**Kick-off: tracked remote-control lawn mower, 800 mm cut**

Road, railway and orchard crews still mow steep banks on foot or from ride-on machines that tip. We want a tracked mower that they steer by hand transmitter from safe ground. It is a middle-priced professional machine, and we plan 300 a year.

**Work**
- Cut 800 mm wide. The operator sets the cutting height by radio, at least from 30 to 150 mm.
- Climb, descend and cross 30 degree banks at 2.5 km/h or more, and stand still there without power.
- Run two hours on one fill or charge, then be back at work within ten minutes.
- Work in rain, dust and wet clippings, and into dusk.
- Survive 3 g bumps and the side forces of turning on the spot.

**Limits**
- At most 1,350 mm wide, 1,400 long and 800 high, to fit the crews' trailers.
- 233 kg net, the figure on which the trailer loading plan rests.
- On-board electrics at 24 V, like the rest of the crews' equipment.

**Safety**
- Control from 100 m in open view. A lost signal or the stop button must stop the tracks and shut off the blade power.
- Follow the mower safety standard ISO 5395 on blade speed, blade stopping time and thrown objects.

**Service**
- A dead machine must be recoverable from a bank.
- A drive motor must be exchangeable with the track in place.

Processes and suppliers are open.

The designer's answer:

**What a 30 degree bank asks**

I start with mass, because it sets the drives. My sum of the groups is frame and body 83 kg, wheels 21, tracks 23, track drives 33, engine 33, deck 39, generator 5, lift 12 and electrics 17. That is 266 kg, already over the 233 asked for. Fuel adds 8, so I size the drives for 274.

On 30 degrees gravity pulls with 274 x 9.81 x 0.5 = 1,344 N. Rolling drag at 8 % of the normal force adds 186. A ten-tooth sprocket on a 68 mm pitch track has a pitch radius of 108 mm, so each side needs 1,530 / 2 x 0.108 = 83 N m. Turning there needs more for moments, which the motors' peak must cover.

An 800 W, 3,000 rpm brushless motor gives 2.55 N m. With a 10:1 planetary stage and a 20:80 spur pair I get 2.55 x 40 x 0.9 = 92 N m continuous, 216 at the driver's peak current, and 75 rpm or 3.06 km/h. A 40:1 worm would be simpler, but at 60 % efficiency it gives 61 N m continuous, too little for the climb. A spur drive runs backwards, though, so each motor carries an 8 N m spring-applied brake. That is 320 N m at the sprocket against 73 needed.

Energy comes next. Cutting at about 4.6 kW and driving at 1.7 kW for two hours takes 12.6 kWh. As lithium cells that is some 84 kg, and refilling them in ten minutes takes 76 kW. A 452 cc petrol engine with generator and fuel weighs about 46 kg and refuels from a can. It turns the blades directly, and a belt drives a 28 V, 1.5 kW generator. Two 12 V, 20 Ah batteries in series start the engine and cover what a hard climb draws beyond the generator.

Downhill the motors return up to 750 W. Each driver's chopper sends its share to a 2 ohm resistor, which draws up to 29² / 2 = 420 W and is rated for 400, so the pair has under a tenth in hand. The resistors lie on the side plates, which must carry off the heat beside a hot engine. The plates' temperature on a long descent has to be worked out, and larger resistors fitted if it is too high.

**Deck between the tracks**

With the deck ahead of the tracks, 800 mm of cut plus 1,000 mm of track makes 1,800 mm, too long for the trailer. Between the tracks, the machine is 1,200 wide. The price is an uncut strip 200 mm wide beside a wall.

The tracks are bought, 150 mm wide. Each runs on four 140 mm wheels, and the end axles slide in slots for tension. Wheels are sand cast: 2,400 a year pay for a pattern, and only tread, hub faces and bore need turning. Each has two 6204 bearings. An end wheel must take 1,800 N upward and 800 N sideways. The side force tilts the wheel with 56 N m, so with the bearings 26.7 mm apart the worse one sees about 3 kN, under half its static rating.

The frame is two 4.76 mm S355 side plates joined by square tubes. The track's middle lies 85 mm outboard of the plate, so that end wheel twists the plate's foot with 1,800 x 0.085 = 153 N m. The 65 mm foot alone would reach about 310 MPa in shear, beyond S355. A bent sill on top closes it to a box, and the shear drops to about 20 MPa, or 32 when the side force adds 800 x 0.11 = 88 N m. Gussets on each side of the axle housing and knees into the nose and tail tubes carry the moment on.

At 300 a year I laser-cut, bend and weld nearly all plate work. Press tools would not pay, and design changes stay cheap. Tabs and slots place the deck's rails and ribs.

The sprocket overhangs its outer bearing by 46.5 mm. At 216 N m the track pulls 2,000 N, and the gear mesh pushes 2,870 N on the other overhang. Even if both added up, the inner 6205 would see 6.4 kN and the outer 5.6, under their static 7.8, which leaves room for about 1.1 kN of track tension. Gears, pinions and output shafts are 42CrMo4, with the teeth hobbed and hardened. The spur pair runs in grease in a milled aluminium case. Its cover unscrews from the engine bay, apart from two screws above the track, so motor and cover come off with the track on.

**A deck that carries its own engine**

The cutting height must change by at least 120 mm. With the engine on the frame, the blade drive would need a sliding shaft or a belt that tolerates this. I bolt the engine to the deck instead and lift both. Two cross shafts with 160 mm arms hang the deck as a parallelogram, kept in phase by tie rods. A swing of 30 degrees each way gives 20 to 180 mm.

The deck with its machinery weighs about 78 kg, and I allow 10 kg of caked grass. At the lowest setting this takes 730 N on each of two actuators, and 2,200 N over a 3 g bump, against 3,000 rated. One actuator would see 4,400 N, so there are two. Their screws lock themselves.

The deck's top is 3.04 mm S235. Two ribs under it carry the engine to the rails and, with a cover, shut the belt off from the blades. Two swinging blades of 450 HB plate hang on a carrier bar, so a stone folds them back. The governor is set to 2,200 rpm, where the tips run at 92.2 m/s. At 2,300 they would run at 96.3, only about 4 rpm short of the standard's 96.5; the lower setting leaves about 100 rpm for overshoot and costs some 4 % of the power. Grass enters under a raised front rim. Slit rubber skirts close front and rear.

**Fuel, wiring and radio**

The tank lies across the machine and draws from the middle of its floor, so either side may be uphill. It holds 10.4 litres, of which 3.2 stay behind across 30 degrees.

Batteries, drivers, contactor and control board stand in a gasketed steel box behind it, with a filtered fan. Engine leads and fuel hose hang in loops that follow the deck's 160 mm of travel. The stop button cuts the contactor and the brake supply without the controller's help.

**Order of build**

The frame is welded and coated first. Then come wheels, cross shafts, lift, drives and tracks. The deck is built complete and hung from below on four shoulder screws. Box contents, tank and hood follow. The hood goes in with 3 mm a side, and slotted shims take up the weldments' scatter.

**Where it stands against the memo**

- Cut 800 mm: met. Height 30 to 150: met, with 20 to 180.
- 30 degree banks: holding met. Drive torque is a tenth above the need at 274 kg, with the drag assumed; brake and chains use up part of that, so the climb is to be tested at the final weight. Sideways, the outer track edge lies 600 mm from the middle and nothing stands higher than 676, so it cannot tip at rest. Grip on wet grass, fore-and-aft balance and the engine's lubrication on slopes are to be tested; the engine's specification must also ask for a permitted tilt of 30 degrees.
- Speed: 3.06 km/h at rated load against 2.5; uphill it hangs on the climb test.
- Two hours: about 2.3 at full power across 30 degrees, taking 3.1 litres an hour; to be tested. That is fuel alone: driving at 1.7 kW throughout also takes 0.4 of the batteries' 0.48 kWh, before fan, lamps and brakes. The average draw has to be worked out; above 1.5 kW it needs a larger generator. Refuelling in ten minutes: met, 10.4 litres at little over a litre a minute.
- Size: met, 1,200 wide, 1,208 long over lamps and bumper, 676 high without the transmitter, over the aerial and, with the deck raised, the exhaust.
- Mass: missed, 266 kg against 233. The load on an end wheel rises from 1,800 to about 2,000 N, which sill and bearings take. Can the loading plan carry 266 kg, and what brake and chains add? If not, frame, body, wheels and deck, 143 kg together, must lose the excess, and their strength be worked out anew.
- 24 V: met, two 12 V batteries in series.
- Bumps and turning forces: the pieces worked out above hold; the whole frame is to be tested.
- Rain, dust and dusk: gasketed box, louvred filters and two lamps; to be tested.
- 100 m of radio: upright aerial above tank and hood; to be tested. Lost signal and stop button: both set the brakes and cut the ignition; met by the circuit, to be proved on the first machine.
- ISO 5395: blade speed 92.2 m/s at 2,200 rpm against 96.5, but an engine runs faster unloaded. That speed and the governor's overshoot are still to be tested, and the governor set lower if they pass 2,303 rpm. Stopping time missed: with no clutch or blade brake, I expect some 10 s of coasting. The engine needs a spring-applied flywheel brake that sets whenever the ignition is cut; its torque has to be worked out from the rotor's inertia, and the stop timed on the first machine. Thrown objects missed: the rear discharge, 540 x 88 mm, has only rubber in front of it, and that worries me most. Close rows of steel chain must hang over this and the front opening, clear of the blades, and pass the thrown-object test; wet grass may clog them, so they must also be tried in it. Their weight and length have to be worked out: the blade tips pass 70 mm behind the front rim, and standing grass pushes the front row toward them.
- Recovery: met, with four 20 mm tow holes and, under the brake covers, threads for release screws; the rope must hold the machine first. Motor exchange: met.
- Middle price: not costed.

Two more points stay open. The deck does not float, so grounding on a hump loads the lift, by my estimate 1,500 N an actuator against 3,000 rated; a hit at full speed is to be tested. And no sensor sees obstacles; the operator must, and the buyer has to say whether that is enough.

**Blades not yet safe to run near people**

Flywheel brake and chains are still missing from the model below. Both hold up its release, and so does the weight until the buyer accepts it or the excess is gone.

design.py (build123d, millimetres) builds the pieces and their assembly, and ends with product, the parts list, where each made piece names the folder of its shop programs. Part 1 of 4:

FILE: design.py
"""Tracked remote-control mower, 800 mm cut. x runs to the machine's left, y to the rear, z up."""
import functools
import math

from build123d import *


# Stock sheet, plate and bend radii
THIN, SHEET, STRAP, DECK_T, WALL_T = 1.52, 1.9, 3.04, 3.04, 3.42
PLATE, RIB_T, LINK_T, RAIL_T, THICK = 4.76, 6.35, 7.94, 9.53, 12.7
SHEET_BEND, STRAP_BEND, PLATE_BEND = 2, 3, 7
CLEAR = {3: 3.4, 4: 4.5, 5: 5.5, 6: 6.6, 8: 9, 10: 11, 12: 13}  # clearance holes
PITCH = {3: 0.5, 4: 0.7, 5: 0.8, 6: 1, 8: 1.25, 10: 1.5, 12: 1.75}
LEAD_IN = 0.5
SLIP, WELD_PLAY = 0.02, 0.4  # on the diameter: a machined sliding fit, and a spigot in a laser-cut hole
SIDES = (1, -1)  # left, right

# Body
BODY_X, TOP_Z = 440, 580
INNER_X = BODY_X - PLATE
NOSE_Y, NOSE_Z = -550, 286
TAIL_Y, TAIL_CUT, BUMPER_Y, BOX_Z = 587, 38, 632, 330
FLANGE_X, FLANGE_Y = 410, (-133, 480)
FOOT_X, FOOT_Z, FOOT_Y, FOOT_CUT = 505, 140, (-375, 380), 15
WEB_FOOT = FOOT_Z + PLATE + PLATE_BEND
CHIN_Y, HEEL_Y = -450, 504  # where the lower edge leaves nose and tail
WINDOWS = [
    [(-505, 385), (-245, 385), (-245, 528), (-400, 490), (-505, 436)],
    [(-120, 420), (105, 455), (80, 545), (-120, 545)],
    [(140, 455), (215, 455), (268, 545), (112, 545)],
    [(-95, 190), (15, 190), (15, 290), (-95, 290)],
    [(65, 190), (190, 190), (175, 290), (65, 290)],
]
CROSS_TUBE, CROSS_WALL = 31.75, 2
TAIL_Z = BOX_Z - CROSS_TUBE - PLATE
# The last tube is a bumper behind key and stop button.
CROSS_AT = [(-527, NOSE_Z + PLATE + CROSS_TUBE / 2), (-160, 556), *[(y, BOX_Z - CROSS_TUBE / 2) for y in (525, BUMPER_Y - 18)]]
# Each track's offset load runs along a closed sill to the gussets, and through the knees into the nose and tail tubes.
SILL_Y, SILL_Z, SILL_X = -335, 168, 491
GUSSET_Y, GUSSET_KNEE, GUSSET_Z = (256 + PLATE / 2, FOOT_Y[1] - PLATE / 2), 300, 375
CHIN_KNEE, HEEL_KNEE = (16, 70), 64  # widths
TOW_D, TOW_AT = 20, [(-405, 285), (569, 314)]
LOW_RUN_Z = 405  # the harness passes the exhaust below its outlet at every cutting height
CLIP_AT, CLIP_D, CLIP_REACH = [(330, 556), (97, LOW_RUN_Z), (-145, LOW_RUN_Z), (-400, 375)], 15, 15  # harness clips
CLIP_R = CLIP_D / 2 + 2.3

# Hood
HOOD_Y, HOOD_R, HOOD_ARC = -140, 680, 35
# The welded frame's width strays by 3 mm: the hood goes in with room on each side, and none to four shims fill it.
HOOD_SHIMS, SHIM_SLOT, HOOD_HOLE = 2, -42, 8.5  # shims a side, their slots' slope, the side plates' wide holes
HOOD_X, HOOD_AXIS_Z = INNER_X - HOOD_SHIMS * THIN, TOP_Z - HOOD_R
RIB_DEPTH, RIB_Z, RIB_ANGLE, HOOD_SCREW_IN = 24, 329, 4, 14
HOOD_SCREW_Z, HOOD_SCREW_ANGLES = (345, 426), (32, 19, 7)
SLOT_X, SLOT_L, SLOT_W, SLOT_S = 191, 142, 38, (100, 162, 219)  # S: along the hood from its rear edge
BROW_L, EYE_X, EYE_L, EYE_W, EYE_S = 222, 180, 140, 83, 319
MOUTH_L, MOUTH_W, MOUTH_S = 284, 47, 384
MESH_T, MESH_HOLE, MESH_PITCH, MESH_LAP = 0.9, 3, 5.6, 6
LAMP_X, LAMP_Z, LAMP_L, LAMP_W, LAMP_H, LAMP_R, LAMP_STUDS = 298, 362, 142, 74, 26, 26, 100
TROUGH, TROUGH_PITCH, TROUGH_Z, LEDS, LED_PITCH = (104, 22, 8), 20, 14, 8, 12

# Tank
TANK_X, TANK_Y, TANK_D, TANK_H = 405, 402, 76, 180
TANK_EAR_X, TANK_BOLT_X, TANK_BOLTS = 429, 420, 44
TANK_MID = TANK_Y + TANK_D / 2
FILLER_X, FILLER_THREAD, FILLER_PITCH, FILLER_H, FILLER_BORE, FILLER_D = 352, 48, 2, 26, 40, 54
CAP_D, CAP_H = 65, 22
OUTLET_D, OUTLET_H, OUTLET_SPIGOT, OUTLET_THREAD, OUTLET_PITCH, HOSE_X = 24, 10, 20, 16, 1.5, 152
# The outlet lies in the middle of the floor, so it draws alike with either side uphill; the cap or the breather at the other end stays clear.
BREATHER_X, BREATHER_L = -FILLER_X, TANK_H + OUTLET_H - 4
HANDSET_X, HANDSET_D = -24, 44

# Electrical box
BOX_Y, BOX_TOP, BOX_LIP, GASKET, GASKET_SQUEEZED = 487, 566, 24, 3, 2
BOX_RIM = SHEET + GASKET_SQUEEZED  # from the cover's outside to the lips and plate edges that it seals on
LIP_Y, LIP_Z = TAIL_Y - BOX_RIM, BOX_TOP - BOX_RIM
BOX_FACE, BOX_FLOOR = BOX_Y + SHEET, BOX_Z + SHEET
COVER_SCREW_X, COVER_SCREW_IN = (-390, -130, 130, 390), 14
CLINCH = {4: (5.4, 7.9, 2), 5: (6.4, 8.7, 2), 6: (8.7, 11, 4)}  # shank, body, its height
STANDOFF_D, STANDOFF_H = 4.2, 12
BATTERY, BATTERY_X, BATTERY_STRAP_Z, BATTERY_FOOT = (181, 77, 167), -85, 420, 18
BATTERY_PLAY, PAD, PAD_SQUEEZED = 2, (60, 26, 5), 3.5
BATTERY_CLAMP_X = (BATTERY_X - 90, BATTERY_X + 90)
DRIVER, DRIVER_X, DRIVER_Z, DRIVER_HOLES, DRIVER_PLUGS = (76, 130, 44), 338, 465, (56, 146), (92, 124, 20)
BOARD, BOARD_AT, BOARD_HOLES = (170, 110, 1.6), (205, 492), [(x, y) for x in (-80, 0, 80) for y in (-50, 50)]
# The board's plugs, from its middle, seen from the rear
PLUGS = {"left lift": (-66, 46), "left lamp": (-50, 46), "left driver": (-30, 46), "receiver": (-12, 46), "right driver": (17, 46), "fan": (34, 46), "right lamp": (50, 46),
         "right lift": (66, 46), "starter": (-63, -46), "stop": (-40, -46), "supply": (-14, -46), "contactor": (35, -46), "ignition": (63, -46)}
CONTACTOR_AT, SOLENOID_AT, FUSE_AT, CONTROL_FUSE_AT, RECEIVER_AT, UNIT_HOLES = (162, 385), (255, 385), (-105, 538), (-22, 538), (62, 538), 62
STOP_AT, KEY_AT, SWITCH_HOLE = (250, 485), (160, 485), 22.3
AERIAL_AT, AERIAL_L, AERIAL_THREAD, AERIAL_STUD = (0, 522), 110, 6.35, 8  # it stands on the cover, clear above tank and hood
SWITCH_TONGUE = (3.2, 3)  # it keys the contacts to the barrel
DRAINS = [(k * 400, 560) for k in SIDES]
FAN_AT, FAN_S, FAN_T, FAN_HOLES = (536, 400), 80, 25, 71.5
LOUVRE, LOUVRE_H, LOUVRE_FOOT, LOUVRE_HOLES, LOUVRE_OPEN, FILTER_T = 92, 14, 3, 82.5, 68, 6
GROMMET_HOLE, GROMMET_X, GROMMET_Z, DECK_LEADS_X, DECK_LEADS_Z = 20, 419, (544, 516, 488), (116, 282), 350
# A braking resistor lies on each side plate, which carries its heat off.
RESISTOR, RESISTOR_AT, RESISTOR_FOOT, RESISTOR_HOLES, RESISTOR_LEADS = (265, 60, 30), (-85, 335), (17, 2), 250, 20

# Tracks and wheels
TRACK_X, TRACK_W, TRACK_PITCH, TRACK_LINKS = 525, 150, 68, 34
CARCASS, CORD, LUG_H, LUG_X, LUG_STAGGER, LUG_PHASE = 18, 12, 14, 44, 6, 34  # CORD: the pitch line's depth from the inner face
BAND_W, BAND_H, BAND_GAP = 28, 2, 4
HORN_H, HORN_GAP, HORN_W, HORN_LEAD, POCKET = 20, 34, 12, 5, (20, 40, 15)
WHEEL_D, WHEEL_W, WHEEL_RIM, WHEEL_WEB, WHEEL_HUB, WHEEL_HUB_L, WHEEL_LIP = 140, 30, 120, 8, 62, 51, 41
AXLE_Z = LUG_H + CARCASS + WHEEL_D / 2
FRONT_Y, REAR_Y = -358, 437
WHEEL_Y = [FRONT_Y + k * (REAR_Y - FRONT_Y) / 3 for k in range(4)]
WHEEL_BEARING = (20, 47, 14)  # 6204
BEAM_W, BEAM_EAR, BEAM_CUT, TENSION = 76, 26, 83, 40
AXLE_L, AXLE_BOLT, FORK_LEAD = 65.8, 12, 1.5  # the beam's legs stand a little wider, and the bolt draws them onto the bearings' inner rings
SPACER_D, SPACER_L = 27, 12.7
WHEEL_SEAT = SPACER_L / 2 + WHEEL_BEARING[2]
BLOCK, LUG, LUG_GAP, JACK_L = (32, 28.575, 19.05), (24, 28), 26, 70  # track tensioners

# Track drives. U runs outward from the side plate's outer face
DRIVE_Y, DRIVE_Z = 318, 324
TEETH, TOOTH_H, TOOTH_ROOT, TOOTH_TIP, GUIDE_W = 10, 13, 32, 24, 12
SPROCKET_R = TEETH * TRACK_PITCH / (2 * math.pi) - CORD
SPROCKET_U = TRACK_X - BODY_X - THICK / 2
MODULE, PINION_Z, GEAR_Z, BACKLASH, PLANETARY = 2, 20, 80, 0.12, 10
CENTRES = MODULE * (PINION_Z + GEAR_Z) / 2
CASE_R, CASE_TOP_R, CASE_WALL, CASE_H, CASE_FLOOR, CASE_RELIEF = 98, 56, 13, 44, 14, (30, 5)
COVER_T, CASE_TAP, DOWEL, DOWEL_L = 12, 16, 6, 16
DOWEL_FLOAT = 1  # the cover takes the dowel far from the pinion in a slot
CASE_U = -PLATE - CASE_H
MOTOR_U = CASE_U - COVER_T
SHAFT_BEARING, SHAFT_GROOVE, SEAL = (25, 52, 15), (55, 2.15), (42, 55, 8)  # 6205 and DIN 472 groove
HOUSING_D, HOUSING_FLANGE, HOUSING_FLANGE_T, HOUSING_PCD, HOUSING_L, HOUSING_LIP = 66, 108, 8, 88, 61, 46
BEARING_U, SLEEVE_L, SEAL_U, RING_SEAT = -15, 31, 52, 33
HUB_U = BEARING_U + 2 * SHAFT_BEARING[2] + SLEEVE_L
HUB_SPACER, SEAL_LEAD = 4, 1.5  # the spacer reaches through the circlip to the bearing's inner ring
HUB_FLANGE, HUB_FLANGE_T, HUB_PILOT, HUB_PCD, HUB_END, END_WASHER = 92, 10, 44, 70, 93, 40
GEAR_W, GEAR_BOSS, GEAR_BOSS_L, GEAR_HOLES = 22, 44, 6, (52, 25)
GEAR_U = BEARING_U - GEAR_BOSS_L - GEAR_W
SHAFT_HEAD, SHAFT_HEAD_T, SHAFT_END, SHAFT_TAP = 31, 3, HUB_END - 1, 26
KEYS = [((GEAR_U + BEARING_U) / 2, 25), (74, 32)]  # middle and length, DIN 6885 8 x 7
KEYWAY = {25: (8, 7, 4, 3.3), 16: (5, 5, 3, 2.3), 14: (5, 5, 3, 2.3), 25.4: (6.35, 6.35, 3.6, 3)}  # width, height, depth in shaft, in hub
KEY_PLAY, RING_PRESS, SEAT_K5, SEAT_H7 = 0.04, 0.02, 0.006, 0.015  # the ring that turns is tight: N7 in the wheels, k5 on the output shafts
PINION_U, PINION_W, PINION_BORE = -44, 24, 16
REDUCER_D, REDUCER_L, REDUCER_PILOT, REDUCER_PCD = 84, 38, 50, 70
MOTOR_D, MOTOR_L, MOTOR_SPIGOT, MOTOR_SPIGOT_L, MOTOR_SHAFT = 124, 71, 118, 12, 14
MOTOR_TAIL = REDUCER_L + MOTOR_L + MOTOR_SPIGOT_L
BRAKE_D, BRAKE_L, BRAKE_PCD, BRAKE_DISC, BRAKE_PLATE, BRAKE_HUB, BRAKE_SLEEVE = 103, 42.8, 90, 7, 6, (30, 20), 9
BRAKE_RELEASE, BRAKE_WAY = 64, (5, 54, 27)  # pitch of the release screws; the lead's passage: bore, radius and slope
CUP_L, CUP_GAP, CUP_R, CUP_BORE, CUP_END, CUP_TAPER = 63, 1, 7, MOTOR_SPIGOT + 0.5, 110, 36

# Deck lift
LIFT_Y, LIFT_Z, ARM_L, LEVER_L, TIE_L = (-470, 190), 340, 160, 100, 55
LIFT_SWING, LIFT_POSE = 30, -10  # degrees each way; as drawn, from level
LIFT_TUBE, LIFT_WALL, TUBE_PLAY, LIFT_PLAY, BOSS_R, EYE_R = 28.575, 3.2, 0.3, 0.8, 23, 14
SHAFT_BUSH, LINK_BUSH = (20, 23, 21.5, 30, 1.5), (10, 12, 7, 18, 1)  # bore, outside, length, flange, its thickness; sold oversize for an H7 seat
LIFT_X = INNER_X - SHAFT_BUSH[4] - LIFT_PLAY
RAIL_X, LEVER_X, LINK_PLAY, HANGER_PLAY = 176, 407, 0.5, 1.5  # the hangers take up 3 mm between the weldments
LINK_GAP, HANGER_GAP = LINK_PLAY + LINK_BUSH[4], HANGER_PLAY + LINK_BUSH[4]
PIVOT_FLANGE, PIVOT_FLANGE_T, PIVOT_PCD, PIVOT_L = 62, 5, 50, 27
PIVOT_PLAY = 0.15  # room for the zinc, and for the bush to close in cold and damp
PIVOT_TURN = (180, 0)  # the front shaft goes in between the nuts from above, the rear one from below
ACTUATOR_L, ACTUATOR_EYE, ACTUATOR_AT = 205, 19.6, (LIFT_Y[0] + 254.3, 445)
PIN_X, PIN_D, PIN_SEAT = 396, 10, 10  # the actuator's pins stand with their shoulders in bored seats, which take the bending
POST_D, POST_FOOT, POST_SPIGOT, POST_TAP = 22, (48, 6), 14, 26
LEVER_BOSS, LEVER_BOSS_SPIGOT, LEVER_BOSS_L, LEVER_EYE_R = 24, 18, 26, 16  # the boss lets the actuator's tube pass beside the lever

# Cutting deck
DECK_Y, DECK_Z, CUT_Z, CUT_D = 25, 188, 72, 800
DECK_R, WALL_Z, RIM_Z = CUT_D / 2 + 12, 62, 150
RIM_R, RIM_Y = 613, -448  # outer radius and foremost point of the front rim
DECK_UNDER = DECK_Z - DECK_T
SKIRT_T, SKIRT_Z, SKIRT_TOP, SKIRT_PITCH, SKIRT_BOLT_Z, STRAP_W, SLIT = 4, 55, 180, 51, 165, 26, 2.5
FRONT_BOLTS, REAR_BOLTS, REAR_GAP = 18, 11, 80
SKIRT_END, STRAP_END, REAR_RIM_END = 35, 20, 25  # past the last bolt: both skirts lap the walls' ends
CHEEK_W = 25  # the front rim comes down at each wall, and stops what is thrown along it
RAIL_H, RAIL_Y, RAIL_BELLY, BELLY_Y = 25, (-400, 450), 46, (-105, 150, 195)  # the belly ends short of the rear cross shaft
TAB_L, RAIL_TABS, RIB_TABS = 30, (-250, 300), 460  # tabs and slots place rails and ribs for welding
# Two ribs carry the engine from rail to rail, and with their cover shut the belt off from the blades.
RIB_X, RIB_L, RIB_Y, RIB_LIP, RIB_LOW = 88, 556, 104, 26, 143
BELT_SCREWS = [(RIB_X + x, k * (RIB_Y + RIB_LIP - 10)) for k in SIDES for x in (-240, -80, 80, 240)]
DECK_CLIPS_X, DECK_CLIPS_Y = (*DECK_LEADS_X, HOSE_X), 250
ENGINE_PCD, ENGINE_HOLE, ENGINE_H, GUARD_D = 254, 90, 324, 228
CRANK_D, CRANK_L, CRANK_SHOULDER, CRANK_KEY = 25.4, 80, 12, 60  # SAE 1 inch shaft
EXHAUST_AT, EXHAUST_CAP = (-368, -85, 380), 64  # from the crankshaft and the deck's top
BELT_Z, BELT_DATUM, BELT_H, BELT_TOP, PULLEY_W, GROOVE_DEPTH = 160, 11, 8, 3.3, 20, 12  # section A
ENGINE_PULLEY, GENERATOR_PULLEY, GENERATOR_X, GENERATOR_BOLTS, BELT_SLIDE = 140, 90, 283.24, 160, (14, 28)
GROOVE_ANGLE = {ENGINE_PULLEY: 38, GENERATOR_PULLEY: 34}  # ISO 4183, by datum diameter
GENERATOR_D, GENERATOR_EAR, JACK_Z, BELT_JACK_L = 124, 16, DECK_Z + 26, 80
GENERATOR_SEAT, GENERATOR_KEY, GENERATOR_THREAD, NUT_RECESS = (16, 14), 12, (12, 16), (34, 10)  # a nut clamps the pulley on the shaft's shoulder
PULLEY_BOSS, PULLEY_L = 44, DECK_Z - CRANK_SHOULDER - BELT_Z + PULLEY_W / 2
CARRIER_W, CARRIER_DOWEL, BLADE_W, BLADE_PIVOT, BLADE_HOLE = 70, (8, 20), 70, 265, 20
CARRIER_HOLE = CARRIER_DOWEL[0] + 0.1  # any carrier goes on the dowels of any hub
BLADE_SCREW, BLADE_SHOULDER, BLADE_HEAD, BLADE_SHIM = (12, 25), 7.3, (34, 5), (20, 28, 2)
RAMP_X, RAMP_KNEE, RAMP_L, RAMP_ANGLE, RAMP_BEND, BEVEL, BEVEL_LAND = 310, 18, 30, 20, 13, 25, 0.5
BLADE_NECK, NOTCH_R = 9, 5  # the notch between eye and ramp
EDGE_Y, BLADE_DROP = -RAMP_KNEE - RAMP_L * math.cos(math.radians(RAMP_ANGLE)), RAMP_L * math.sin(math.radians(RAMP_ANGLE))
BLADE_TIP = math.sqrt((CUT_D / 2) ** 2 - EDGE_Y**2)
CARRIER_Z = CUT_Z + BLADE_DROP + BLADE_SHOULDER
BLADE_HUB_Z = CARRIER_Z + LINK_T
BLADE_HUB_L, BLADE_HUB_FLANGE, BLADE_HUB_FLANGE_T, BLADE_HUB_PCD = BELT_Z - PULLEY_W / 2 - BLADE_HUB_Z, 88, 12, 64

UP = (Align.CENTER, Align.CENTER, Align.MIN)
DOWN = (Align.CENTER, Align.CENTER, Align.MAX)


# ---------------------------------------------------------------- sketches and places
def polar(r, angle, centre=(0, 0)):
    return centre[0] + r * math.cos(math.radians(angle)), centre[1] + r * math.sin(math.radians(angle))


def ring_of(pcd, count, start=45, centre=(0, 0)):
    return [polar(pcd / 2, start + 360 * k / count, centre) for k in range(count)]


def grid_of(size, centre=(0, 0)):
    return [(centre[0] + i * size[0] / 2, centre[1] + j * size[1] / 2) for i in SIDES for j in SIDES]


def outline(points, radius=0):
    """A closed polygon, with round corners if a radius is given."""
    with BuildSketch() as sketch:
        with BuildLine():
            Polyline(*points, close=True)
        make_face()
        if radius:
            fillet(sketch.vertices(), radius)
    return sketch.sketch


def stepped(z, *steps):
    """Half section of a round piece: (diameter, length) steps upward from z."""
    points = [(0, z)]
    for d, length in steps:
        points += [(d / 2, z), (d / 2, z := z + length)]
    return Plane.XZ * outline([*points, (0, z)])


def rims(builder, *places):
    """The circular edges about Z at these (diameter, z)."""
    circles = builder.edges().filter_by(GeomType.CIRCLE)
    return [e for e in circles if any(abs(2 * e.radius - d) < 1e-3 and (e.arc_center - Vector(0, 0, z)).length < 1e-3 for d, z in places)]


def folded(corners, t, r):
    """Section of a bent sheet: corners lie on one face, the metal is to their left, r is the inside radius."""
    points = [Vector(p) for p in corners]
    ways = [(b - a).normalized() for a, b in zip(points, points[1:])]
    left = [Vector(-w.Y, w.X) for w in ways]
    other = [p + (a + b) * (t / (1 + a.dot(b))) for p, a, b in zip(points, left[:1] + left, left + left[-1:])]
    turns_left = [a.cross(b).Z > 0 for a, b in zip(ways, ways[1:])]
    with BuildSketch() as sketch:
        with BuildLine():
            FilletPolyline(*points, radius=[r + t * k for k in turns_left])
            FilletPolyline(*other, radius=[r + t * (not k) for k in turns_left])
            Line(points[0], other[0])
            Line(points[-1], other[-1])
        make_face()
    return sketch.sketch


def pear(r1, r2, length):
    """Two circles, at the origin and length up Y, and the tangents between them."""
    lean = math.degrees(math.asin((r1 - r2) / length))
    low, high = [polar(r1, a) for a in (lean, 180 - lean)], [polar(r2, a, (0, length)) for a in (lean, 180 - lean)]
    with BuildSketch() as sketch:
        with BuildLine():
            ThreePointArc(low[1], (0, -r1), low[0])
            Line(low[0], high[0])
            ThreePointArc(high[0], (0, length + r2), high[1])
            Line(high[1], low[1])
        make_face()
    return sketch.sketch


def hub_keyway(d):
    """Its width, and its floor's distance from the axis."""
    return KEYWAY[d][0] + KEY_PLAY, d / 2 + KEYWAY[d][3]


def keyed_bore(d):
    """A bore with its keyway toward +X (DIN 6885; ANSI B17.1 for the inch size)."""
    with BuildSketch() as sketch:
        Circle(d / 2)
        Rectangle(*hub_keyway(d)[::-1], align=(Align.MIN, Align.CENTER))
    return sketch.sketch


def key_place(d, z):
    """The floor of the keyseat in a shaft along Z."""
    return Plane((d / 2 - KEYWAY[d][2], 0, z), (0, 0, 1), (1, 0, 0))


def keyseat(d, z, length):
    with BuildSketch(key_place(d, z)) as sketch:
        SlotOverall(length, KEYWAY[d][0])
    return sketch.sketch


def facing(origin, z_dir, x_dir=None):
    return Plane(origin=origin, x_dir=x_dir, z_dir=z_dir).location


def across(x, y, z, way):
    """A place whose Z points along way * X, with its Y up."""
    return facing((x, y, z), (way, 0, 0), (0, way, 0))


def rearward(x, y, z):
    """A place whose Z points to the rear, with its Y up."""
    return facing((x, y, z), (0, 1, 0), (-1, 0, 0))


def forward(x, y, z):
    return facing((x, y, z), (0, -1, 0), (1, 0, 0))


def downward(x, y, z):
    return facing((x, y, z), (0, 0, -1), (1, 0, 0))


# ---------------------------------------------------------------- frame
def hood_point(angle, inset=0):
    return polar(HOOD_R - inset, 90 + angle, (HOOD_Y, HOOD_AXIS_Z))


def under_hood(inset):
    """In y and z: all that lies inset or more under the outer face of nose and hood."""
    y, z = hood_point(HOOD_ARC, inset)
    crease = (NOSE_Y + inset, z - (y - NOSE_Y - inset) * math.tan(math.radians(HOOD_ARC)))
    with BuildSketch() as sketch:
        with BuildLine():
            FilletPolyline((NOSE_Y + inset, NOSE_Z), crease, (y, z), radius=max(SHEET_BEND + SHEET - inset, SHEET_BEND))
            ThreePointArc((y, z), hood_point(HOOD_ARC / 2, inset), hood_point(0, inset))
            Polyline(hood_point(0, inset), (HOOD_Y, NOSE_Z), (NOSE_Y + inset, NOSE_Z))
        make_face()
    return sketch.sketch


def box_line(inset):
    """In y and z: the corners of the box's back and top, inset from the cover's outside."""
    cut = TAIL_CUT + inset * math.tan(math.radians(22.5))
    return [(TAIL_Y - inset, BOX_TOP - cut), (TAIL_Y - cut, BOX_TOP - inset)]


def case_wall_point(k):
    """A point in the middle of the gear case's wall: an angle round the wheel, or round the pinion from 360 on."""
    return polar(CASE_R - CASE_WALL / 2, k) if k < 360 else polar(CASE_TOP_R - CASE_WALL / 2, k, (0, CENTRES))


HOOD_SCREWS = [(NOSE_Y + HOOD_SCREW_IN, z) for z in HOOD_SCREW_Z] + [hood_point(a, HOOD_SCREW_IN) for a in HOOD_SCREW_ANGLES]
# Motor and gear cover come off with the track in place: five screws from the engine bay, and two from outside, above the track.
GEAR_COVER_SCREWS, CASE_SCREWS = [case_wall_point(k) for k in (20, 160, 210, 270, 330)], [case_wall_point(k) for k in (400, 500)]
CASE_DOWELS = [case_wall_point(k) for k in (240, 450)]
COVER_DOWELS = [(-x, y) for x, y in CASE_DOWELS]
RESISTOR_SCREWS = [(RESISTOR_AT[0] + k * RESISTOR_HOLES / 2, RESISTOR_AT[1]) for k in SIDES]


def make_left_side_plate():
    web_top = TOP_Z - PLATE - PLATE_BEND
    relief = [(FLANGE_Y[1], LIP_Z), (FLANGE_Y[1], web_top), (FLANGE_Y[0], web_top), (FLANGE_Y[0], web_top - 4), (HOOD_Y, web_top - 4)]
    with BuildPart() as plate:
        with BuildSketch(Plane.YZ.offset(INNER_X)):
            add(under_hood(0))
            add(outline([(HOOD_Y, NOSE_Z), (CHIN_Y, NOSE_Z), (FOOT_Y[0], WEB_FOOT), (FOOT_Y[1], WEB_FOOT), (HEEL_Y, TAIL_Z), (BUMPER_Y, TAIL_Z),
                         (BUMPER_Y, BOX_Z), (LIP_Y, BOX_Z), *box_line(BOX_RIM), *relief]))
            for corners in WINDOWS:
                add(outline(corners, 14), mode=Mode.SUBTRACT)
            with Locations(*HOOD_SCREWS):
                Circle(HOOD_HOLE / 2, mode=Mode.SUBTRACT)
            with Locations(*[(DRIVE_Y + y, DRIVE_Z + z) for y, z in CASE_SCREWS]):
                Circle(CLEAR[6] / 2, mode=Mode.SUBTRACT)
            with Locations(*RESISTOR_SCREWS):
                Circle(5 / 2, mode=Mode.SUBTRACT)  # M5
            with Locations((DRIVE_Y, DRIVE_Z)):
                Circle(HOUSING_D / 2 + 0.25, mode=Mode.SUBTRACT)
                with Locations(*ring_of(HOUSING_PCD, 4)):
                    Circle(CLEAR[8] / 2, mode=Mode.SUBTRACT)
            with Locations(*TOW_AT):
                Circle(TOW_D / 2, mode=Mode.SUBTRACT)
            with Locations(*[Pos(y, LIFT_Z) * Rot(0, 0, turn) for y, turn in zip(LIFT_Y, PIVOT_TURN)]):
                Circle((SHAFT_BUSH[0] + WELD_PLAY) / 2, mode=Mode.SUBTRACT)
                with Locations(*ring_of(PIVOT_PCD, 3, 90)):
                    Circle(CLINCH[6][0] / 2, mode=Mode.SUBTRACT)
            with Locations(ACTUATOR_AT):
                Circle((POST_SPIGOT + WELD_PLAY) / 2, mode=Mode.SUBTRACT)
            with Locations(*[(y, z - CLIP_REACH) for y, z in CLIP_AT]):
                Circle(4 / 2, mode=Mode.SUBTRACT)  # M4
            with Locations(FAN_AT):  # the box's air grille
                with Locations(*grid_of((FAN_HOLES, FAN_HOLES)), *grid_of((LOUVRE_HOLES, LOUVRE_HOLES))):
                    Circle(4 / 2, mode=Mode.SUBTRACT)  # M4
                for k in range(-2, 3):
                    with Locations((0, 13 * k)):
                        SlotOverall(2 * math.sqrt((LOUVRE_OPEN / 2) ** 2 - (13 * k) ** 2), 8, mode=Mode.SUBTRACT)
        extrude(amount=PLATE, dir=(1, 0, 0))
        with BuildSketch(Plane.XZ.offset(-FLANGE_Y[0])):  # top flange, bent inward
            add(folded([(BODY_X, web_top - 1), (BODY_X, TOP_Z), (FLANGE_X, TOP_Z)], PLATE, PLATE_BEND))
        extrude(amount=FLANGE_Y[1] - FLANGE_Y[0], dir=(0, 1, 0))
        with BuildSketch(Plane.XZ.offset(-FOOT_Y[0])):  # foot, bent outward onto the track beam
            add(folded([(INNER_X, WEB_FOOT + 1), (INNER_X, FOOT_Z), (FOOT_X, FOOT_Z)], PLATE, PLATE_BEND))
        extrude(amount=FOOT_Y[1] - FOOT_Y[0], dir=(0, 1, 0))
        chamfer(plate.edges().filter_by(Axis.Z).group_by(Axis.X)[-1], FOOT_CUT)
        with Locations(*[(TANK_BOLT_X, TANK_MID + k * TANK_BOLTS / 2, TOP_Z) for k in SIDES]):
            Cylinder(CLINCH[6][0] / 2, PLATE, align=DOWN, mode=Mode.SUBTRACT)
    return plate.part


def make_right_side_plate():
    with BuildPart() as plate:
        add(make_left_side_plate())
        mirror(about=Plane.YZ, mode=Mode.REPLACE)
    return plate.part


def make_track_beam():
    top, leg = FOOT_Z - AXLE_Z, BEAM_W / 2
    with BuildPart() as beam:
        with BuildSketch(Plane.XZ.offset(-FRONT_Y - BEAM_CUT)):
            add(folded([(leg, -BEAM_EAR), (leg, top), (-leg, top), (-leg, -BEAM_EAR)], PLATE, PLATE_BEND))
        extrude(amount=REAR_Y - FRONT_Y - 2 * BEAM_CUT, dir=(0, 1, 0))
        with BuildSketch(Plane.YZ.offset(-leg), Plane.YZ.offset(leg - PLATE)):  # forks for the idlers
            with Locations(((FRONT_Y + REAR_Y) / 2, 0)):
                SlotCenterToCenter(REAR_Y - FRONT_Y + TENSION, 2 * BEAM_EAR)
        extrude(amount=PLATE)
        with BuildSketch(Plane.YZ):
            with Locations((FRONT_Y, 0), (REAR_Y, 0)):
                SlotCenterToCenter(TENSION, CLEAR[AXLE_BOLT])
            with Locations(*[(y, 0) for y in WHEEL_Y[1:3]]):
                Circle(CLEAR[AXLE_BOLT] / 2)
        extrude(amount=leg, both=True, mode=Mode.SUBTRACT)
        with BuildSketch(Plane.XY.offset(top)):  # the rollers stand through the web
            with Locations(*[(0, y) for y in WHEEL_Y[1:3]]):
                RectangleRounded(WHEEL_W + 6, WHEEL_D - 4, 5)
        extrude(amount=-PLATE, mode=Mode.SUBTRACT)
    return beam.part


def make_gusset():
    """One stands on each side of the axle housing, and takes the track's pull straight down to the foot."""
    reach, foot = FOOT_X - FOOT_CUT - BODY_X, FOOT_Z + PLATE
    with BuildPart() as gusset:
        extrude(outline([(8, 0), (reach, 0), (reach, GUSSET_KNEE - foot), (reach / 2, GUSSET_Z - foot), (0, GUSSET_Z - foot), (0, 8)]), PLATE, (0, 0, 1))
    return gusset.part


def sill(length):
    """With side plate and foot it makes a closed box, which doesn't twist."""
    with BuildPart() as angle:
        with BuildSketch(Plane.XZ):
            add(folded([(SILL_X, FOOT_Z + PLATE), (SILL_X, SILL_Z), (BODY_X, SILL_Z)], STRAP, STRAP_BEND))
        extrude(amount=length / 2, both=True)
    return angle.part


def make_sill():
    return sill(GUSSET_Y[0] - PLATE / 2 - SILL_Y)


def make_short_sill():
    """It carries the box on between the gussets."""
    return sill(GUSSET_Y[1] - GUSSET_Y[0] - PLATE)


def make_left_chin_knee():
    foot, corner = Vector(INNER_X, FOOT_Y[0], WEB_FOOT), Vector(INNER_X, CHIN_Y, NOSE_Z)
    narrow, wide = CHIN_KNEE
    with BuildPart() as knee:
        with BuildSketch(Plane.YZ.offset(INNER_X)):
            add(folded([(CROSS_AT[0][0] - CROSS_TUBE / 2, NOSE_Z), (CHIN_Y, NOSE_Z), (FOOT_Y[0], WEB_FOOT)], PLATE, PLATE_BEND))
        extrude(amount=wide, dir=(-1, 0, 0))
        with BuildSketch(Plane(foot, (-1, 0, 0), Vector(-1, 0, 0).cross(corner - foot))):
            add(outline([(narrow, 0), (wide, 0), (wide, (corner - foot).length - 2 * PLATE_BEND)]))
        extrude(amount=PLATE, both=True, mode=Mode.SUBTRACT)
    return knee.part


def make_right_chin_knee():
    with BuildPart() as knee:
        add(make_left_chin_knee())
        mirror(about=Plane.YZ, mode=Mode.REPLACE)
    return knee.part


def make_heel_knee():
    with BuildPart() as knee:
        with BuildSketch(Plane.YZ):
            add(folded([(FOOT_Y[1], WEB_FOOT), (HEEL_Y, TAIL_Z), (CROSS_AT[2][0] + CROSS_TUBE / 2, TAIL_Z)], PLATE, PLATE_BEND))
        extrude(amount=HEEL_KNEE / 2, both=True)
    return knee.part


def make_cross_tube():
    with BuildPart() as tube:
        with BuildSketch(Plane.YZ):
            Rectangle(CROSS_TUBE, CROSS_TUBE)
            Rectangle(CROSS_TUBE - 2 * CROSS_WALL, CROSS_TUBE - 2 * CROSS_WALL, mode=Mode.SUBTRACT)
        extrude(amount=INNER_X, both=True)
        Cylinder(4 / 2, CROSS_TUBE, align=DOWN, mode=Mode.SUBTRACT)  # vent and drain
    return tube.part


def make_tension_lug():
    with BuildPart() as lug:
        with BuildSketch() as flat:
            Rectangle(*LUG)
            fillet(flat.vertices().group_by(Axis.X)[-1], 6)
            Circle(10 / 2, mode=Mode.SUBTRACT)  # M10
        extrude(amount=THICK / 2, both=True)
    return lug.part


def make_tension_block():
    with BuildPart() as block:
        Box(*BLOCK, align=UP)
        Hole(CLEAR[AXLE_BOLT] / 2)
    return block.part


def make_actuator_post():
    """Its foot spreads the actuator's moment into the side plate."""
    length = INNER_X - PIN_X
    with BuildPart() as post:
        revolve(stepped(0, (POST_D, length - POST_FOOT[1]), POST_FOOT, (POST_SPIGOT, 4)), Axis.Z)
        revolve(stepped(0, (PIN_D + SLIP, PIN_SEAT), (8, POST_TAP - PIN_SEAT), (6.8, length)), Axis.Z, mode=Mode.SUBTRACT)  # M8
        chamfer(rims(post, (POST_D, 0), (PIN_D + SLIP, 0), (POST_SPIGOT, length + 4)), LEAD_IN)
    return post.part


# ---------------------------------------------------------------- hood
def hood_plane(s, radius=HOOD_R):
    """Tangent to the hood, s along it from the rear edge; its Y points up the slope."""
    angle = math.degrees(s / HOOD_R)
    return Plane((0, *hood_point(angle, HOOD_R - radius)), (1, 0, 0), (0, *polar(1, 90 + angle)))


def hood_openings():
    """The rows of openings: each row's place along the hood, and its sketch."""
    inner, outer, half = SLOT_X - SLOT_L / 2, SLOT_X + SLOT_L / 2, SLOT_W / 2
    with BuildSketch() as slots:
        with Locations((SLOT_X, 0), (-SLOT_X, 0)):
            RectangleRounded(SLOT_L, SLOT_W, 16)
    with BuildSketch() as brow:
        add(outline([(inner + 6, -half), (outer, -half), (outer, half), (inner + 47, half)]))
        fillet(brow.vertices().group_by(Axis.X)[-1], 16)
        fillet(brow.vertices().sort_by(Axis.X)[:2], 2)
        mirror(about=Plane.YZ)
        add(outline([(-BROW_L / 2, half), (28 - BROW_L / 2, -half), (BROW_L / 2 - 28, -half), (BROW_L / 2, half)], 4))
    with BuildSketch() as eyes:
        inner, outer, half = EYE_X - EYE_L / 2, EYE_X + EYE_L / 2, EYE_W / 2
        with BuildLine():
            FilletPolyline((outer - 28, -half), (inner, -half), (inner, half), (outer, half), (outer, half - 20), radius=14)
            TangentArc((outer, half - 20), (outer - 28, -half), tangent=(0, -1))
        make_face()
        mirror(about=Plane.YZ)
    with BuildSketch() as mouth:
        with BuildLine():
            ThreePointArc((-MOUTH_L / 2, -MOUTH_W / 2), (0, MOUTH_W / 2), (MOUTH_L / 2, -MOUTH_W / 2))
            Line((MOUTH_L / 2, -MOUTH_W / 2), (-MOUTH_L / 2, -MOUTH_W / 2))
        make_face()
        fillet(mouth.vertices(), 2)
    return zip((*SLOT_S, EYE_S, MOUTH_S), (slots.sketch, slots.sketch, brow.sketch, eyes.sketch, mouth.sketch))


def make_hood():
    with BuildPart() as hood:
        with BuildSketch(Plane.YZ):
            add(under_hood(0))
            add(under_hood(SHEET), mode=Mode.SUBTRACT)
        extrude(amount=HOOD_X, both=True)
        for s, openings in hood_openings():
            extrude(hood_plane(s) * openings, 6, both=True, mode=Mode.SUBTRACT)
        with BuildSketch(Plane.XZ.offset(-NOSE_Y)):
            with Locations((LAMP_X, LAMP_Z), (-LAMP_X, LAMP_Z)):
                Circle(14 / 2)  # the lamp's lead
                with GridLocations(LAMP_STUDS, 0, 2, 1):
                    Circle(CLEAR[5] / 2)
        extrude(amount=-SHEET, mode=Mode.SUBTRACT)
    return hood.part


def rib_outline():
    """In y and z: the strip under the hood's edge."""
    end = hood_point(RIB_ANGLE)[0]
    with BuildSketch() as strip:
        add(under_hood(SHEET))
        add(under_hood(RIB_DEPTH), mode=Mode.SUBTRACT)
        add(outline([(NOSE_Y, RIB_Z), (end, RIB_Z), (end, TOP_Z), (NOSE_Y, TOP_Z)]), mode=Mode.INTERSECT)
    return strip.sketch


def make_hood_rib():
    with BuildPart() as rib:
        with BuildSketch(Plane.YZ):
            add(rib_outline())
            with Locations(*HOOD_SCREWS):
                Circle(6 / 2, mode=Mode.SUBTRACT)  # M6
        extrude(amount=RIB_T / 2, both=True)
    return rib.part


def make_hood_shim():
    """It is pushed in between rib and side plate, over the slack screws."""
    with BuildPart() as shim:
        with BuildSketch(Plane.YZ):
            add(rib_outline())
            with Locations(*[polar(RIB_DEPTH / 2, SHIM_SLOT, screw) for screw in HOOD_SCREWS]):
                SlotCenterToCenter(RIB_DEPTH, CLEAR[6], rotation=SHIM_SLOT, mode=Mode.SUBTRACT)
        extrude(amount=THIN / 2, both=True)
    return shim.part


def make_mesh(length, width, corner=0):
    """Perforated sheet behind an opening of this size; corner: how much narrower its rear edge is on each side."""
    x, y = length / 2 + MESH_LAP, width / 2 + MESH_LAP
    shoulders = [(x, 6 - y), (x - corner, y), (corner - x, y), (-x, 6 - y)] if corner else [(x, y), (-x, y)]
    step = MESH_PITCH / math.sqrt(2)
    spots = [(i * step, j * step) for i in range(-40, 41) for j in range(-12, 13)
             if (i + j) % 2 == 0 and abs(j * step) < y - 4 and abs(i * step) < x - 5 - corner * (j * step + y - 3) / (2 * y - 6)]
    holes = [Wire.make_polygon(ring_of(MESH_HOLE * math.sqrt(2), 4, 0, spot)) for spot in spots]
    with BuildPart() as mesh:
        extrude(Face(Wire.make_polygon([(-x, -y), (x, -y), *shoulders]), holes), MESH_T, (0, 0, -1), clean=False)
    return mesh.part


def mesh_place(x, s, width):
    """Its long edges touch the hood's underside."""
    return hood_plane(s, math.sqrt((HOOD_R - SHEET) ** 2 - (width / 2 + MESH_LAP) ** 2)).location * Pos(x, 0)


def lamp_outline(inset):
    with BuildSketch() as sketch:
        RectangleRounded(LAMP_L - 2 * inset, LAMP_W - 2 * inset, LAMP_R - inset)
    return sketch.sketch


def lamp_troughs(inset=0):
    with BuildSketch() as sketch:
        with GridLocations(0, TROUGH_PITCH, 1, 2):
            SlotOverall(TROUGH[0] - 2 * inset, TROUGH[1] - 2 * inset)
    return sketch.sketch


def make_lamp_body():
    """A foot, a ridge inside the lens, and the core that holds the reflector."""
    with BuildPart() as body:
        extrude(lamp_outline(0), 4)
        extrude(lamp_outline(4), TROUGH_Z + 3)
        fillet(body.edges().group_by(Axis.Z)[-1], 2)
        extrude(Pos(0, 0, TROUGH_Z) * lamp_outline(7), LAMP_H, mode=Mode.SUBTRACT)
        extrude(lamp_outline(10), TROUGH_Z + TROUGH[2] - 1)
        fillet(body.edges().group_by(Axis.Z)[-1], 3)
        extrude(Pos(0, 0, TROUGH_Z) * lamp_troughs(), LAMP_H, mode=Mode.SUBTRACT)
        with GridLocations(LAMP_STUDS, 0, 2, 1):
            Cylinder(5 / 2, 11, align=DOWN)  # M5 studs
        Cylinder(5, 8, align=DOWN)
    return body.part


def make_lamp_reflector():
    """Two round-ended troughs, with a row of LEDs in each."""
    depth = TROUGH[2] - 3
    with BuildPart() as reflector:
        extrude(Pos(0, 0, TROUGH_Z) * lamp_troughs(), TROUGH[2])
        extrude(Pos(0, 0, TROUGH_Z + TROUGH[2]) * lamp_troughs(2), -depth, taper=45, mode=Mode.SUBTRACT)
        with Locations((0, 0, TROUGH_Z + TROUGH[2] - depth)):
            with GridLocations(LED_PITCH, TROUGH_PITCH, LEDS, 2):
                Cone(2, 1.2, 2, align=UP)
    return reflector.part


def make_lamp_lens():
    with BuildPart() as lens:
        extrude(Pos(0, 0, 4) * lamp_outline(0), LAMP_H - 4)
        fillet(lens.edges().group_by(Axis.Z)[-1], 10)
        offset(amount=-2, openings=lens.faces().sort_by(Axis.Z)[0])
    return lens.part


# ---------------------------------------------------------------- tank; its origin is the middle of its top
def tank_wall(hole_d, *hole_x):
    """One long side and one narrow side of the tank, bent from one sheet."""
    with BuildPart() as wall:
        with BuildSketch(Plane.YZ):
            add(folded([(TANK_D / 2, 0), (-TANK_D / 2, 0), (-TANK_D / 2, THIN - TANK_H)], THIN, SHEET_BEND))
        extrude(amount=TANK_X - STRAP, both=True)
        with Locations(*[(x, 0, 0) for x in hole_x]):
            Cylinder(hole_d / 2, THIN, align=DOWN, mode=Mode.SUBTRACT)
    return wall.part


def make_tank_front():
    return tank_wall(FILLER_BORE + 6.3, FILLER_X)


def make_tank_back():
    return tank_wall(OUTLET_SPIGOT + 0.3, 0, BREATHER_X)


def make_tank_end():
    with BuildPart() as end:
        with BuildSketch(Plane.XZ):
            add(folded([(TANK_X, -TANK_H), (TANK_X, 0), (TANK_EAR_X, 0)], STRAP, STRAP_BEND))
        extrude(amount=TANK_D / 2, both=True)
        with Locations(*[(TANK_BOLT_X, k * TANK_BOLTS / 2, 0) for k in SIDES]):
            Cylinder((CLEAR[6] + 1) / 2, STRAP, align=UP, mode=Mode.SUBTRACT)  # wide, for the play of two weldments
    return end.part


def make_filler_neck():
    with BuildPart() as neck:
        revolve(stepped(-4, (FILLER_BORE + 6, 4), (FILLER_D, 6), (FILLER_THREAD - 3, 6), (FILLER_THREAD, FILLER_H - 12)), Axis.Z)
        Hole(FILLER_BORE / 2)
        chamfer(rims(neck, (FILLER_THREAD, FILLER_H)), 1.5)
    return neck.part


def make_outlet_boss():
    with BuildPart() as boss:
        revolve(stepped(-THIN, (OUTLET_SPIGOT, THIN), (OUTLET_D, OUTLET_H)), Axis.Z)
        Hole(OUTLET_THREAD / 2)
        chamfer(rims(boss, (OUTLET_D, OUTLET_H)), LEAD_IN)
    return boss.part


def make_filler_cap():
    with BuildPart() as cap:
        revolve(Plane.XZ * outline([(0, 0), (FILLER_THREAD / 2, 0), (FILLER_THREAD / 2, -13), (CAP_D / 2 - 4, -13), (CAP_D / 2, -8), (CAP_D / 2, -1),
                                    (CAP_D / 2 - 7, CAP_H - 16), (12, CAP_H - 14), (11, CAP_H - 11), (0, CAP_H - 11)]), Axis.Z)
        with BuildSketch(Plane.XY.offset(CAP_H - 16)):
            SlotOverall(CAP_D - 20, 11, rotation=35)  # grip
        extrude(amount=6, taper=15)
        with PolarLocations(CAP_D / 2 + 3.5, 12):
            Cylinder(5, 2 * CAP_H, mode=Mode.SUBTRACT)
        Hole(1)  # breather
    return cap.part


def make_fuel_cock():
    """Its inlet lies level with the tank's floor."""
    with BuildPart() as cock:
        revolve(stepped(-OUTLET_H, (OUTLET_THREAD, OUTLET_H), (OUTLET_D - 2, 8), (26, 18), (22, 14)), Axis.Z)  # spigot, valve, strainer bowl
        with Locations(facing((0, 0, 17), (0, 1, 0))):
            Cylinder(3.5, 34, align=UP)
        with Locations((14, 0, 17)):
            Box(5, 8, 16)  # lever
        with Locations((0, 0, -OUTLET_H)):
            Cylinder(4, OUTLET_H + 22, align=UP, mode=Mode.SUBTRACT)
        with Locations(facing((0, 0, 17), (0, 1, 0))):
            Cylinder(2, 34, align=UP, mode=Mode.SUBTRACT)
    return cock.part


def make_tank_breather():
    """A standpipe with a float valve at its top, which shuts while it is under fuel."""
    with BuildPart() as breather:
        revolve(stepped(-BREATHER_L, (14, 24), (8, BREATHER_L - OUTLET_H - 24), (OUTLET_THREAD, OUTLET_H), (OUTLET_D - 2, 2)), Axis.Z)
        chamfer(rims(breather, (14, -BREATHER_L)), 1)
        extrude(hexagon(19), 12)
        Hole(2)
    return breather.part


# ---------------------------------------------------------------- hand transmitter; Y is up, its face lies on z = 0
GIMBALS, GIMBAL_D, DISPLAY_AT, SPINE_H = [(-51, 99), (51, 99)], 52, (0, 30), 1.5


def make_handset_case():
    half = [(50, 7), (53, 0), (67, 0), (74, 12), (80, 62), (81, 136), (74, 152), (52, 159), (43, 172), (22, 175)]
    with BuildPart() as case:
        with BuildSketch() as face:
            add(outline(half + [(-x, y) for x, y in reversed(half)]))
            fillet([v for v in face.vertices() if v.Y > 10], 10)
        extrude(amount=HANDSET_D, dir=(0, 0, -1))
        fillet(case.edges().group_by(Axis.Z)[-1], 3)
        with BuildSketch():
            with Locations((0, 165)):
                SlotOverall(42, 8)  # handle
        extrude(amount=-HANDSET_D, mode=Mode.SUBTRACT)
        with BuildSketch():
            with Locations(DISPLAY_AT):
                RectangleRounded(108, 50, 10)
            with Locations((0, 78)):
                RectangleRounded(30, 10, 3)  # power slide
        extrude(amount=2)
        with BuildSketch():
            add(outline([(-17, 86), (17, 86), (26, 158), (-26, 158)], 3))  # spine
            with Locations(*[(k * 21, 78) for k in SIDES]):
                RectangleRounded(4, 12, 1.5)  # trims
            with Locations(*[(k * 34, 64) for k in SIDES]):
                RectangleRounded(16, 4, 1.5)
        extrude(amount=SPINE_H)
        with BuildSketch():
            add(outline([(-82, 76), (-54, 58), (54, 58), (82, 76), (82, 74), (54.5, 56.5), (-54.5, 56.5), (-82, 74)]))  # seam above the grips
        extrude(amount=-1, mode=Mode.SUBTRACT)
        with Locations(*GIMBALS):
            Cylinder(GIMBAL_D / 2, 10, align=DOWN, mode=Mode.SUBTRACT)
    return case.part


def make_handset_gimbal():
    with BuildPart() as gimbal:
        revolve(Plane.XZ * outline([(0, -10), (GIMBAL_D / 2, -10), (GIMBAL_D / 2, 2), (GIMBAL_D / 2 - 3, 2), (16, -6), (0, -6)]), Axis.Z)
        with Locations(Location((0, 0, -6), (0, 90, 0))):
            Cylinder(4, 32)
    return gimbal.part


def make_handset_stick():
    with BuildPart() as stick:
        revolve(stepped(-2, (4, 12), (8, 14)), Axis.Z)
    return stick.part


def make_handset_display():
    with BuildPart() as display:
        Box(64, 36, 1, align=UP)
    return display.part


def make_handset_keys():
    with BuildPart() as keys:
        with BuildSketch():
            RectangleRounded(15, 40, 5)
        extrude(amount=1)
        with GridLocations(0, 12, 1, 3):
            Cylinder(4.2, 3, align=UP)
    return keys.part


def make_handset_badge():
    with BuildPart() as badge:
        extrude(outline([(-11, -21), (11, -21), (17, -14), (17, 20), (-17, 20), (-17, -14)], 2), 2, (0, 0, 1))
        Box(9, 14, 8, align=UP)  # eye for the neck strap
    return badge.part


def make_handset_knob():
    with BuildPart() as knob:
        Cone(6, 5, 10, align=UP)
    return knob.part


def make_handset_switches():
    with BuildPart() as switches:
        with BuildSketch():
            SlotOverall(36, 13)
        extrude(amount=1.5)
        with GridLocations(18, 0, 2, 1):
            Cylinder(4, 4, align=UP)
            Cone(1.5, 2.2, 18, align=UP)
    return switches.part

# ---------------------------------------------------------------- tracks and wheels
def track_line(out):
    """In y and z: the closed line that lies out beyond the track's inner face. It starts on top of the sprocket and runs forward."""
    wheels = [((DRIVE_Y, DRIVE_Z), SPROCKET_R + out), ((FRONT_Y, AXLE_Z), WHEEL_D / 2 + out), ((REAR_Y, AXLE_Z), WHEEL_D / 2 + out)]
    edges, arrive = [], 90
    for (a, ra), (b, rb) in zip(wheels, wheels[1:] + wheels[:1]):
        leave = math.degrees(math.atan2(b[1] - a[1], b[0] - a[0]) - math.acos((ra - rb) / math.dist(a, b)))
        edges.append(Edge.make_three_point_arc(*[polar(ra, arrive + (leave - arrive) % 360 * k / 2, a) for k in range(3)]))
        edges.append(Edge.make_line(polar(ra, leave, a), polar(rb, leave, b)))
        arrive = leave
    centre, r = wheels[0]
    return edges + [Edge.make_three_point_arc(*[polar(r, arrive + (90 - arrive) % 360 * k / 2, centre) for k in range(3)])]


def track_links(shift=0):
    """A place on the pitch line for each link: X across the track, Z outward."""
    edges, places = track_line(CORD), []
    length = sum(e.length for e in edges)
    for k in range(TRACK_LINKS):
        s, n = (k * length / TRACK_LINKS + shift) % length, 0
        while s > edges[n].length:
            s, n = s - edges[n].length, n + 1
        at, way = edges[n] @ (s / edges[n].length), edges[n] % (s / edges[n].length)
        places.append(facing((0, at.X, at.Y), (0, way.Y, -way.X), (1, 0, 0)))
    return places


def make_track():
    def zigzag(spur):
        return [(-29, -1), (-15, -8), (-14, -spur), (-6, -spur), (-4, -7), (10, 1), (29, -9)]

    with BuildPart() as lug:
        for z, flare in ((CARCASS - CORD - 4, 6), (CARCASS - CORD + LUG_H, 0)):
            with BuildSketch(Plane.XY.offset(z)):
                add(outline([(k * x, k * (y - flare)) for k, spur in zip(SIDES, (19, 11)) for x, y in zigzag(spur)]))
        loft(ruled=True)
    with BuildPart() as horn:
        for z, length, width in ((2 - CORD, 28, HORN_W), (-CORD - HORN_H / 2, 20, HORN_W), (-CORD - HORN_H, 12, HORN_W - HORN_LEAD)):
            with BuildSketch(Plane.XY.offset(z)):
                Rectangle(width, length)
        loft(ruled=True)
    with BuildPart() as track:
        with BuildSketch(Plane.YZ):
            make_face(track_line(CARCASS - BAND_H))
            make_face(track_line(0), mode=Mode.SUBTRACT)
        extrude(amount=TRACK_W / 2, both=True)
        with BuildSketch(Plane.YZ):  # the raised band between the lugs, with a groove at each link
            make_face(track_line(CARCASS))
            make_face(track_line(CORD), mode=Mode.SUBTRACT)
        extrude(amount=BAND_W / 2, both=True)
        with Locations(*[place * Pos(0, 0, CARCASS - CORD - BAND_H + 0.5) for place in track_links(LUG_PHASE)]):
            Box(BAND_W + 2, BAND_GAP, BAND_H, align=UP, mode=Mode.SUBTRACT)
        with Locations(*[place * Pos(0, 0, POCKET[2] - CORD) for place in track_links()]):
            Box(POCKET[0], POCKET[1], POCKET[2] + 4, align=DOWN, mode=Mode.SUBTRACT)  # the sprocket's teeth go in here
        with Locations(*[place * Pos(k * (HORN_GAP + HORN_W) / 2, 0) for place in track_links(TRACK_PITCH / 2) for k in SIDES]):
            add(horn.part)
        with Locations(*[place * Pos(k * LUG_X, 0) * Rot(0, 0, 90 + 90 * k) for k in SIDES for place in track_links(LUG_PHASE + k * LUG_STAGGER / 2)]):
            add(lug.part)
    return track.part


def wheel_casting(stock=0):
    """The wheel before it is bored; stock: what is left on tread and hub faces for turning."""
    hub, rim, web = WHEEL_HUB_L / 2 + stock, WHEEL_W / 2, WHEEL_WEB / 2
    half = [(0, hub), (WHEEL_HUB / 2 - 1, hub), (WHEEL_HUB / 2, web), (WHEEL_RIM / 2, web), (WHEEL_RIM / 2 + 1, rim), (WHEEL_D / 2 + stock, rim)]
    crown = [(WHEEL_D / 2 + stock + 0.5, 0)] if stock else []
    with BuildPart() as wheel:
        with BuildSketch(Plane.XZ) as section:
            add(outline(half + crown + [(r, -z) for r, z in reversed(half)]))
            fillet([v for v in section.vertices() if abs(abs(v.Y) - web) < 1e-6], 4)
        revolve(axis=Axis.Z)
    return wheel.part


def make_track_wheel():
    """A bearing is pressed in from each side, against the middle shoulder."""
    seat = WHEEL_BEARING[1] - RING_PRESS
    with BuildPart() as wheel:
        add(wheel_casting())
        revolve(stepped(-WHEEL_HUB_L / 2, (seat, (WHEEL_HUB_L - SPACER_L) / 2), (WHEEL_LIP, SPACER_L), (seat, (WHEEL_HUB_L - SPACER_L) / 2)), Axis.Z, mode=Mode.SUBTRACT)
        chamfer(rims(wheel, *[(seat, k * WHEEL_HUB_L / 2) for k in SIDES]), LEAD_IN)
    return wheel.part


def make_wheel_axle():
    """It is hollow for its bolt; its head is one of the wheel's outer spacers."""
    d, low = WHEEL_BEARING[0] - SLIP, -WHEEL_SEAT - SPACER_L
    with BuildPart() as axle:
        revolve(stepped(low, (SPACER_D, SPACER_L), (d, AXLE_L - SPACER_L)), Axis.Z)
        chamfer(rims(axle, (SPACER_D, low)), FORK_LEAD)
        chamfer(rims(axle, (d, low + AXLE_L)), 1)
        Hole(CLEAR[AXLE_BOLT] / 2)
    return axle.part


def sleeve(d, bore, length, lead=0.3):
    with BuildPart() as ring:
        Cylinder(d / 2, length, align=UP)
        Hole(bore / 2)
        chamfer(rims(ring, (d, length)), lead)
        chamfer(rims(ring, (bore, length)), 0.3)
    return ring.part


def make_axle_spacer():
    return sleeve(SPACER_D, WHEEL_BEARING[0] + 0.5, SPACER_L, 1)


# ---------------------------------------------------------------- track drives; Z is U, and Y points up to the motor
def make_sprocket():
    with BuildPart() as sprocket:
        with BuildSketch():
            Circle(SPROCKET_R)
            with PolarLocations(SPROCKET_R, TEETH, 90):
                add(outline([(-4, -TOOTH_ROOT / 2 - 1), (TOOTH_H, -TOOTH_TIP / 2), (TOOTH_H, TOOTH_TIP / 2), (-4, TOOTH_ROOT / 2 + 1)]))
            for k in range(5):
                SlotArc(CenterArc((0, 0), 68, 72 * k + 1, 34), 24, mode=Mode.SUBTRACT)
            Circle(HUB_PILOT / 2 + 0.25, mode=Mode.SUBTRACT)
            with Locations(*ring_of(HUB_PCD, 4)):
                Circle(CLEAR[10] / 2, mode=Mode.SUBTRACT)
        extrude(amount=THICK)
    return sprocket.part


def make_guide_ring():
    """One is welded to each face of the sprocket. They run between the track's horns, and keep the pockets over the teeth."""
    with BuildPart() as ring:
        Cylinder(SPROCKET_R, LINK_T, align=UP)
        Hole(SPROCKET_R - GUIDE_W)
    return ring.part


def make_end_washer():
    """With its bolt it clamps hub, bearings and gear wheel against the output shaft's head."""
    with BuildPart() as washer:
        Cylinder(END_WASHER / 2, LINK_T, align=UP)
        Hole(CLEAR[10] / 2)
    return washer.part


def make_sprocket_hub():
    """The seal runs on its nose, which keeps 4.7 mm of wall over the keyway's corners."""
    nose = HUB_U + HUB_SPACER
    with BuildPart() as hub:
        revolve(stepped(nose, (SEAL[0], SPROCKET_U - HUB_FLANGE_T - nose), (HUB_FLANGE, HUB_FLANGE_T), (HUB_PILOT, HUB_END - SPROCKET_U)), Axis.Z)
        Hole(SHAFT_BEARING[0] / 2)
        chamfer(rims(hub, (SEAL[0], nose)), SEAL_LEAD)
        chamfer(rims(hub, (HUB_PILOT, HUB_END)), 1)
        chamfer(rims(hub, (SHAFT_BEARING[0], nose)), LEAD_IN)
        extrude(keyed_bore(SHAFT_BEARING[0]), HUB_END, mode=Mode.SUBTRACT)
        with Locations(*ring_of(HUB_PCD, 4)):
            Hole(10 / 2)  # M10
    return hub.part


def shaft_steps():
    """Diameters and lengths from the head outward: the seat of gear and inner bearing, a relief, the outer bearing's seat, the hub's."""
    d, _, width = SHAFT_BEARING
    return [(d + SEAT_K5, BEARING_U + width - GEAR_U), (d - 0.2, SLEEVE_L), (d + SEAT_K5, width), (d - SLIP, SHAFT_END - HUB_U)]


def output_shaft(steps):
    with BuildPart() as shaft:
        revolve(stepped(GEAR_U - SHAFT_HEAD_T, (SHAFT_HEAD, SHAFT_HEAD_T), *steps), Axis.Z)
        chamfer(rims(shaft, (steps[-1][0], SHAFT_END)), 1 + (steps[-1][0] - SHAFT_BEARING[0]) / 2)
        revolve(Plane.XZ * outline([(0, SHAFT_END), (5, SHAFT_END), (5, SHAFT_END - SHAFT_TAP), (4.25, SHAFT_END - SHAFT_TAP),
                                    (4.25, SHAFT_END - SHAFT_TAP - 5), (0, SHAFT_END - SHAFT_TAP - 7.55)]), Axis.Z, mode=Mode.SUBTRACT)  # M10
        for z, length in KEYS:
            extrude(keyseat(SHAFT_BEARING[0], z, length), SHAFT_BEARING[0], mode=Mode.SUBTRACT)
    return shaft.part


def make_output_shaft():
    return output_shaft(shaft_steps())


def make_bearing_sleeve():
    return sleeve(SHAFT_HEAD, SHAFT_BEARING[0] + 0.4, SLEEVE_L)


def make_hub_spacer():
    return sleeve(RING_SEAT, SHAFT_BEARING[0] + 0.4, HUB_SPACER)


def make_axle_housing():
    spigot, bore = PLATE + CASE_FLOOR, SHAFT_BEARING[1] + SEAT_H7
    with BuildPart() as housing:
        revolve(stepped(-spigot, (HOUSING_D - 0.04, spigot), (HOUSING_FLANGE, HOUSING_FLANGE_T), (HOUSING_D, HOUSING_L - HOUSING_FLANGE_T)), Axis.Z)
        Hole(HOUSING_LIP / 2)
        revolve(stepped(BEARING_U, (bore, SEAL_U - BEARING_U), (SEAL[1], HOUSING_L - SEAL_U)), Axis.Z, mode=Mode.SUBTRACT)
        with Locations((0, 0, HUB_U)):
            Cylinder(SHAFT_GROOVE[0] / 2, SHAFT_GROOVE[1], align=UP, mode=Mode.SUBTRACT)
        chamfer(rims(housing, (HOUSING_D - 0.04, -spigot), (HOUSING_D, HOUSING_L), (SEAL[1], HOUSING_L)), 0.8)
        chamfer(rims(housing, (bore, SEAL_U)), LEAD_IN)
        with Locations(*ring_of(HOUSING_PCD, 4)):
            Hole(CLEAR[8] / 2)
    return housing.part
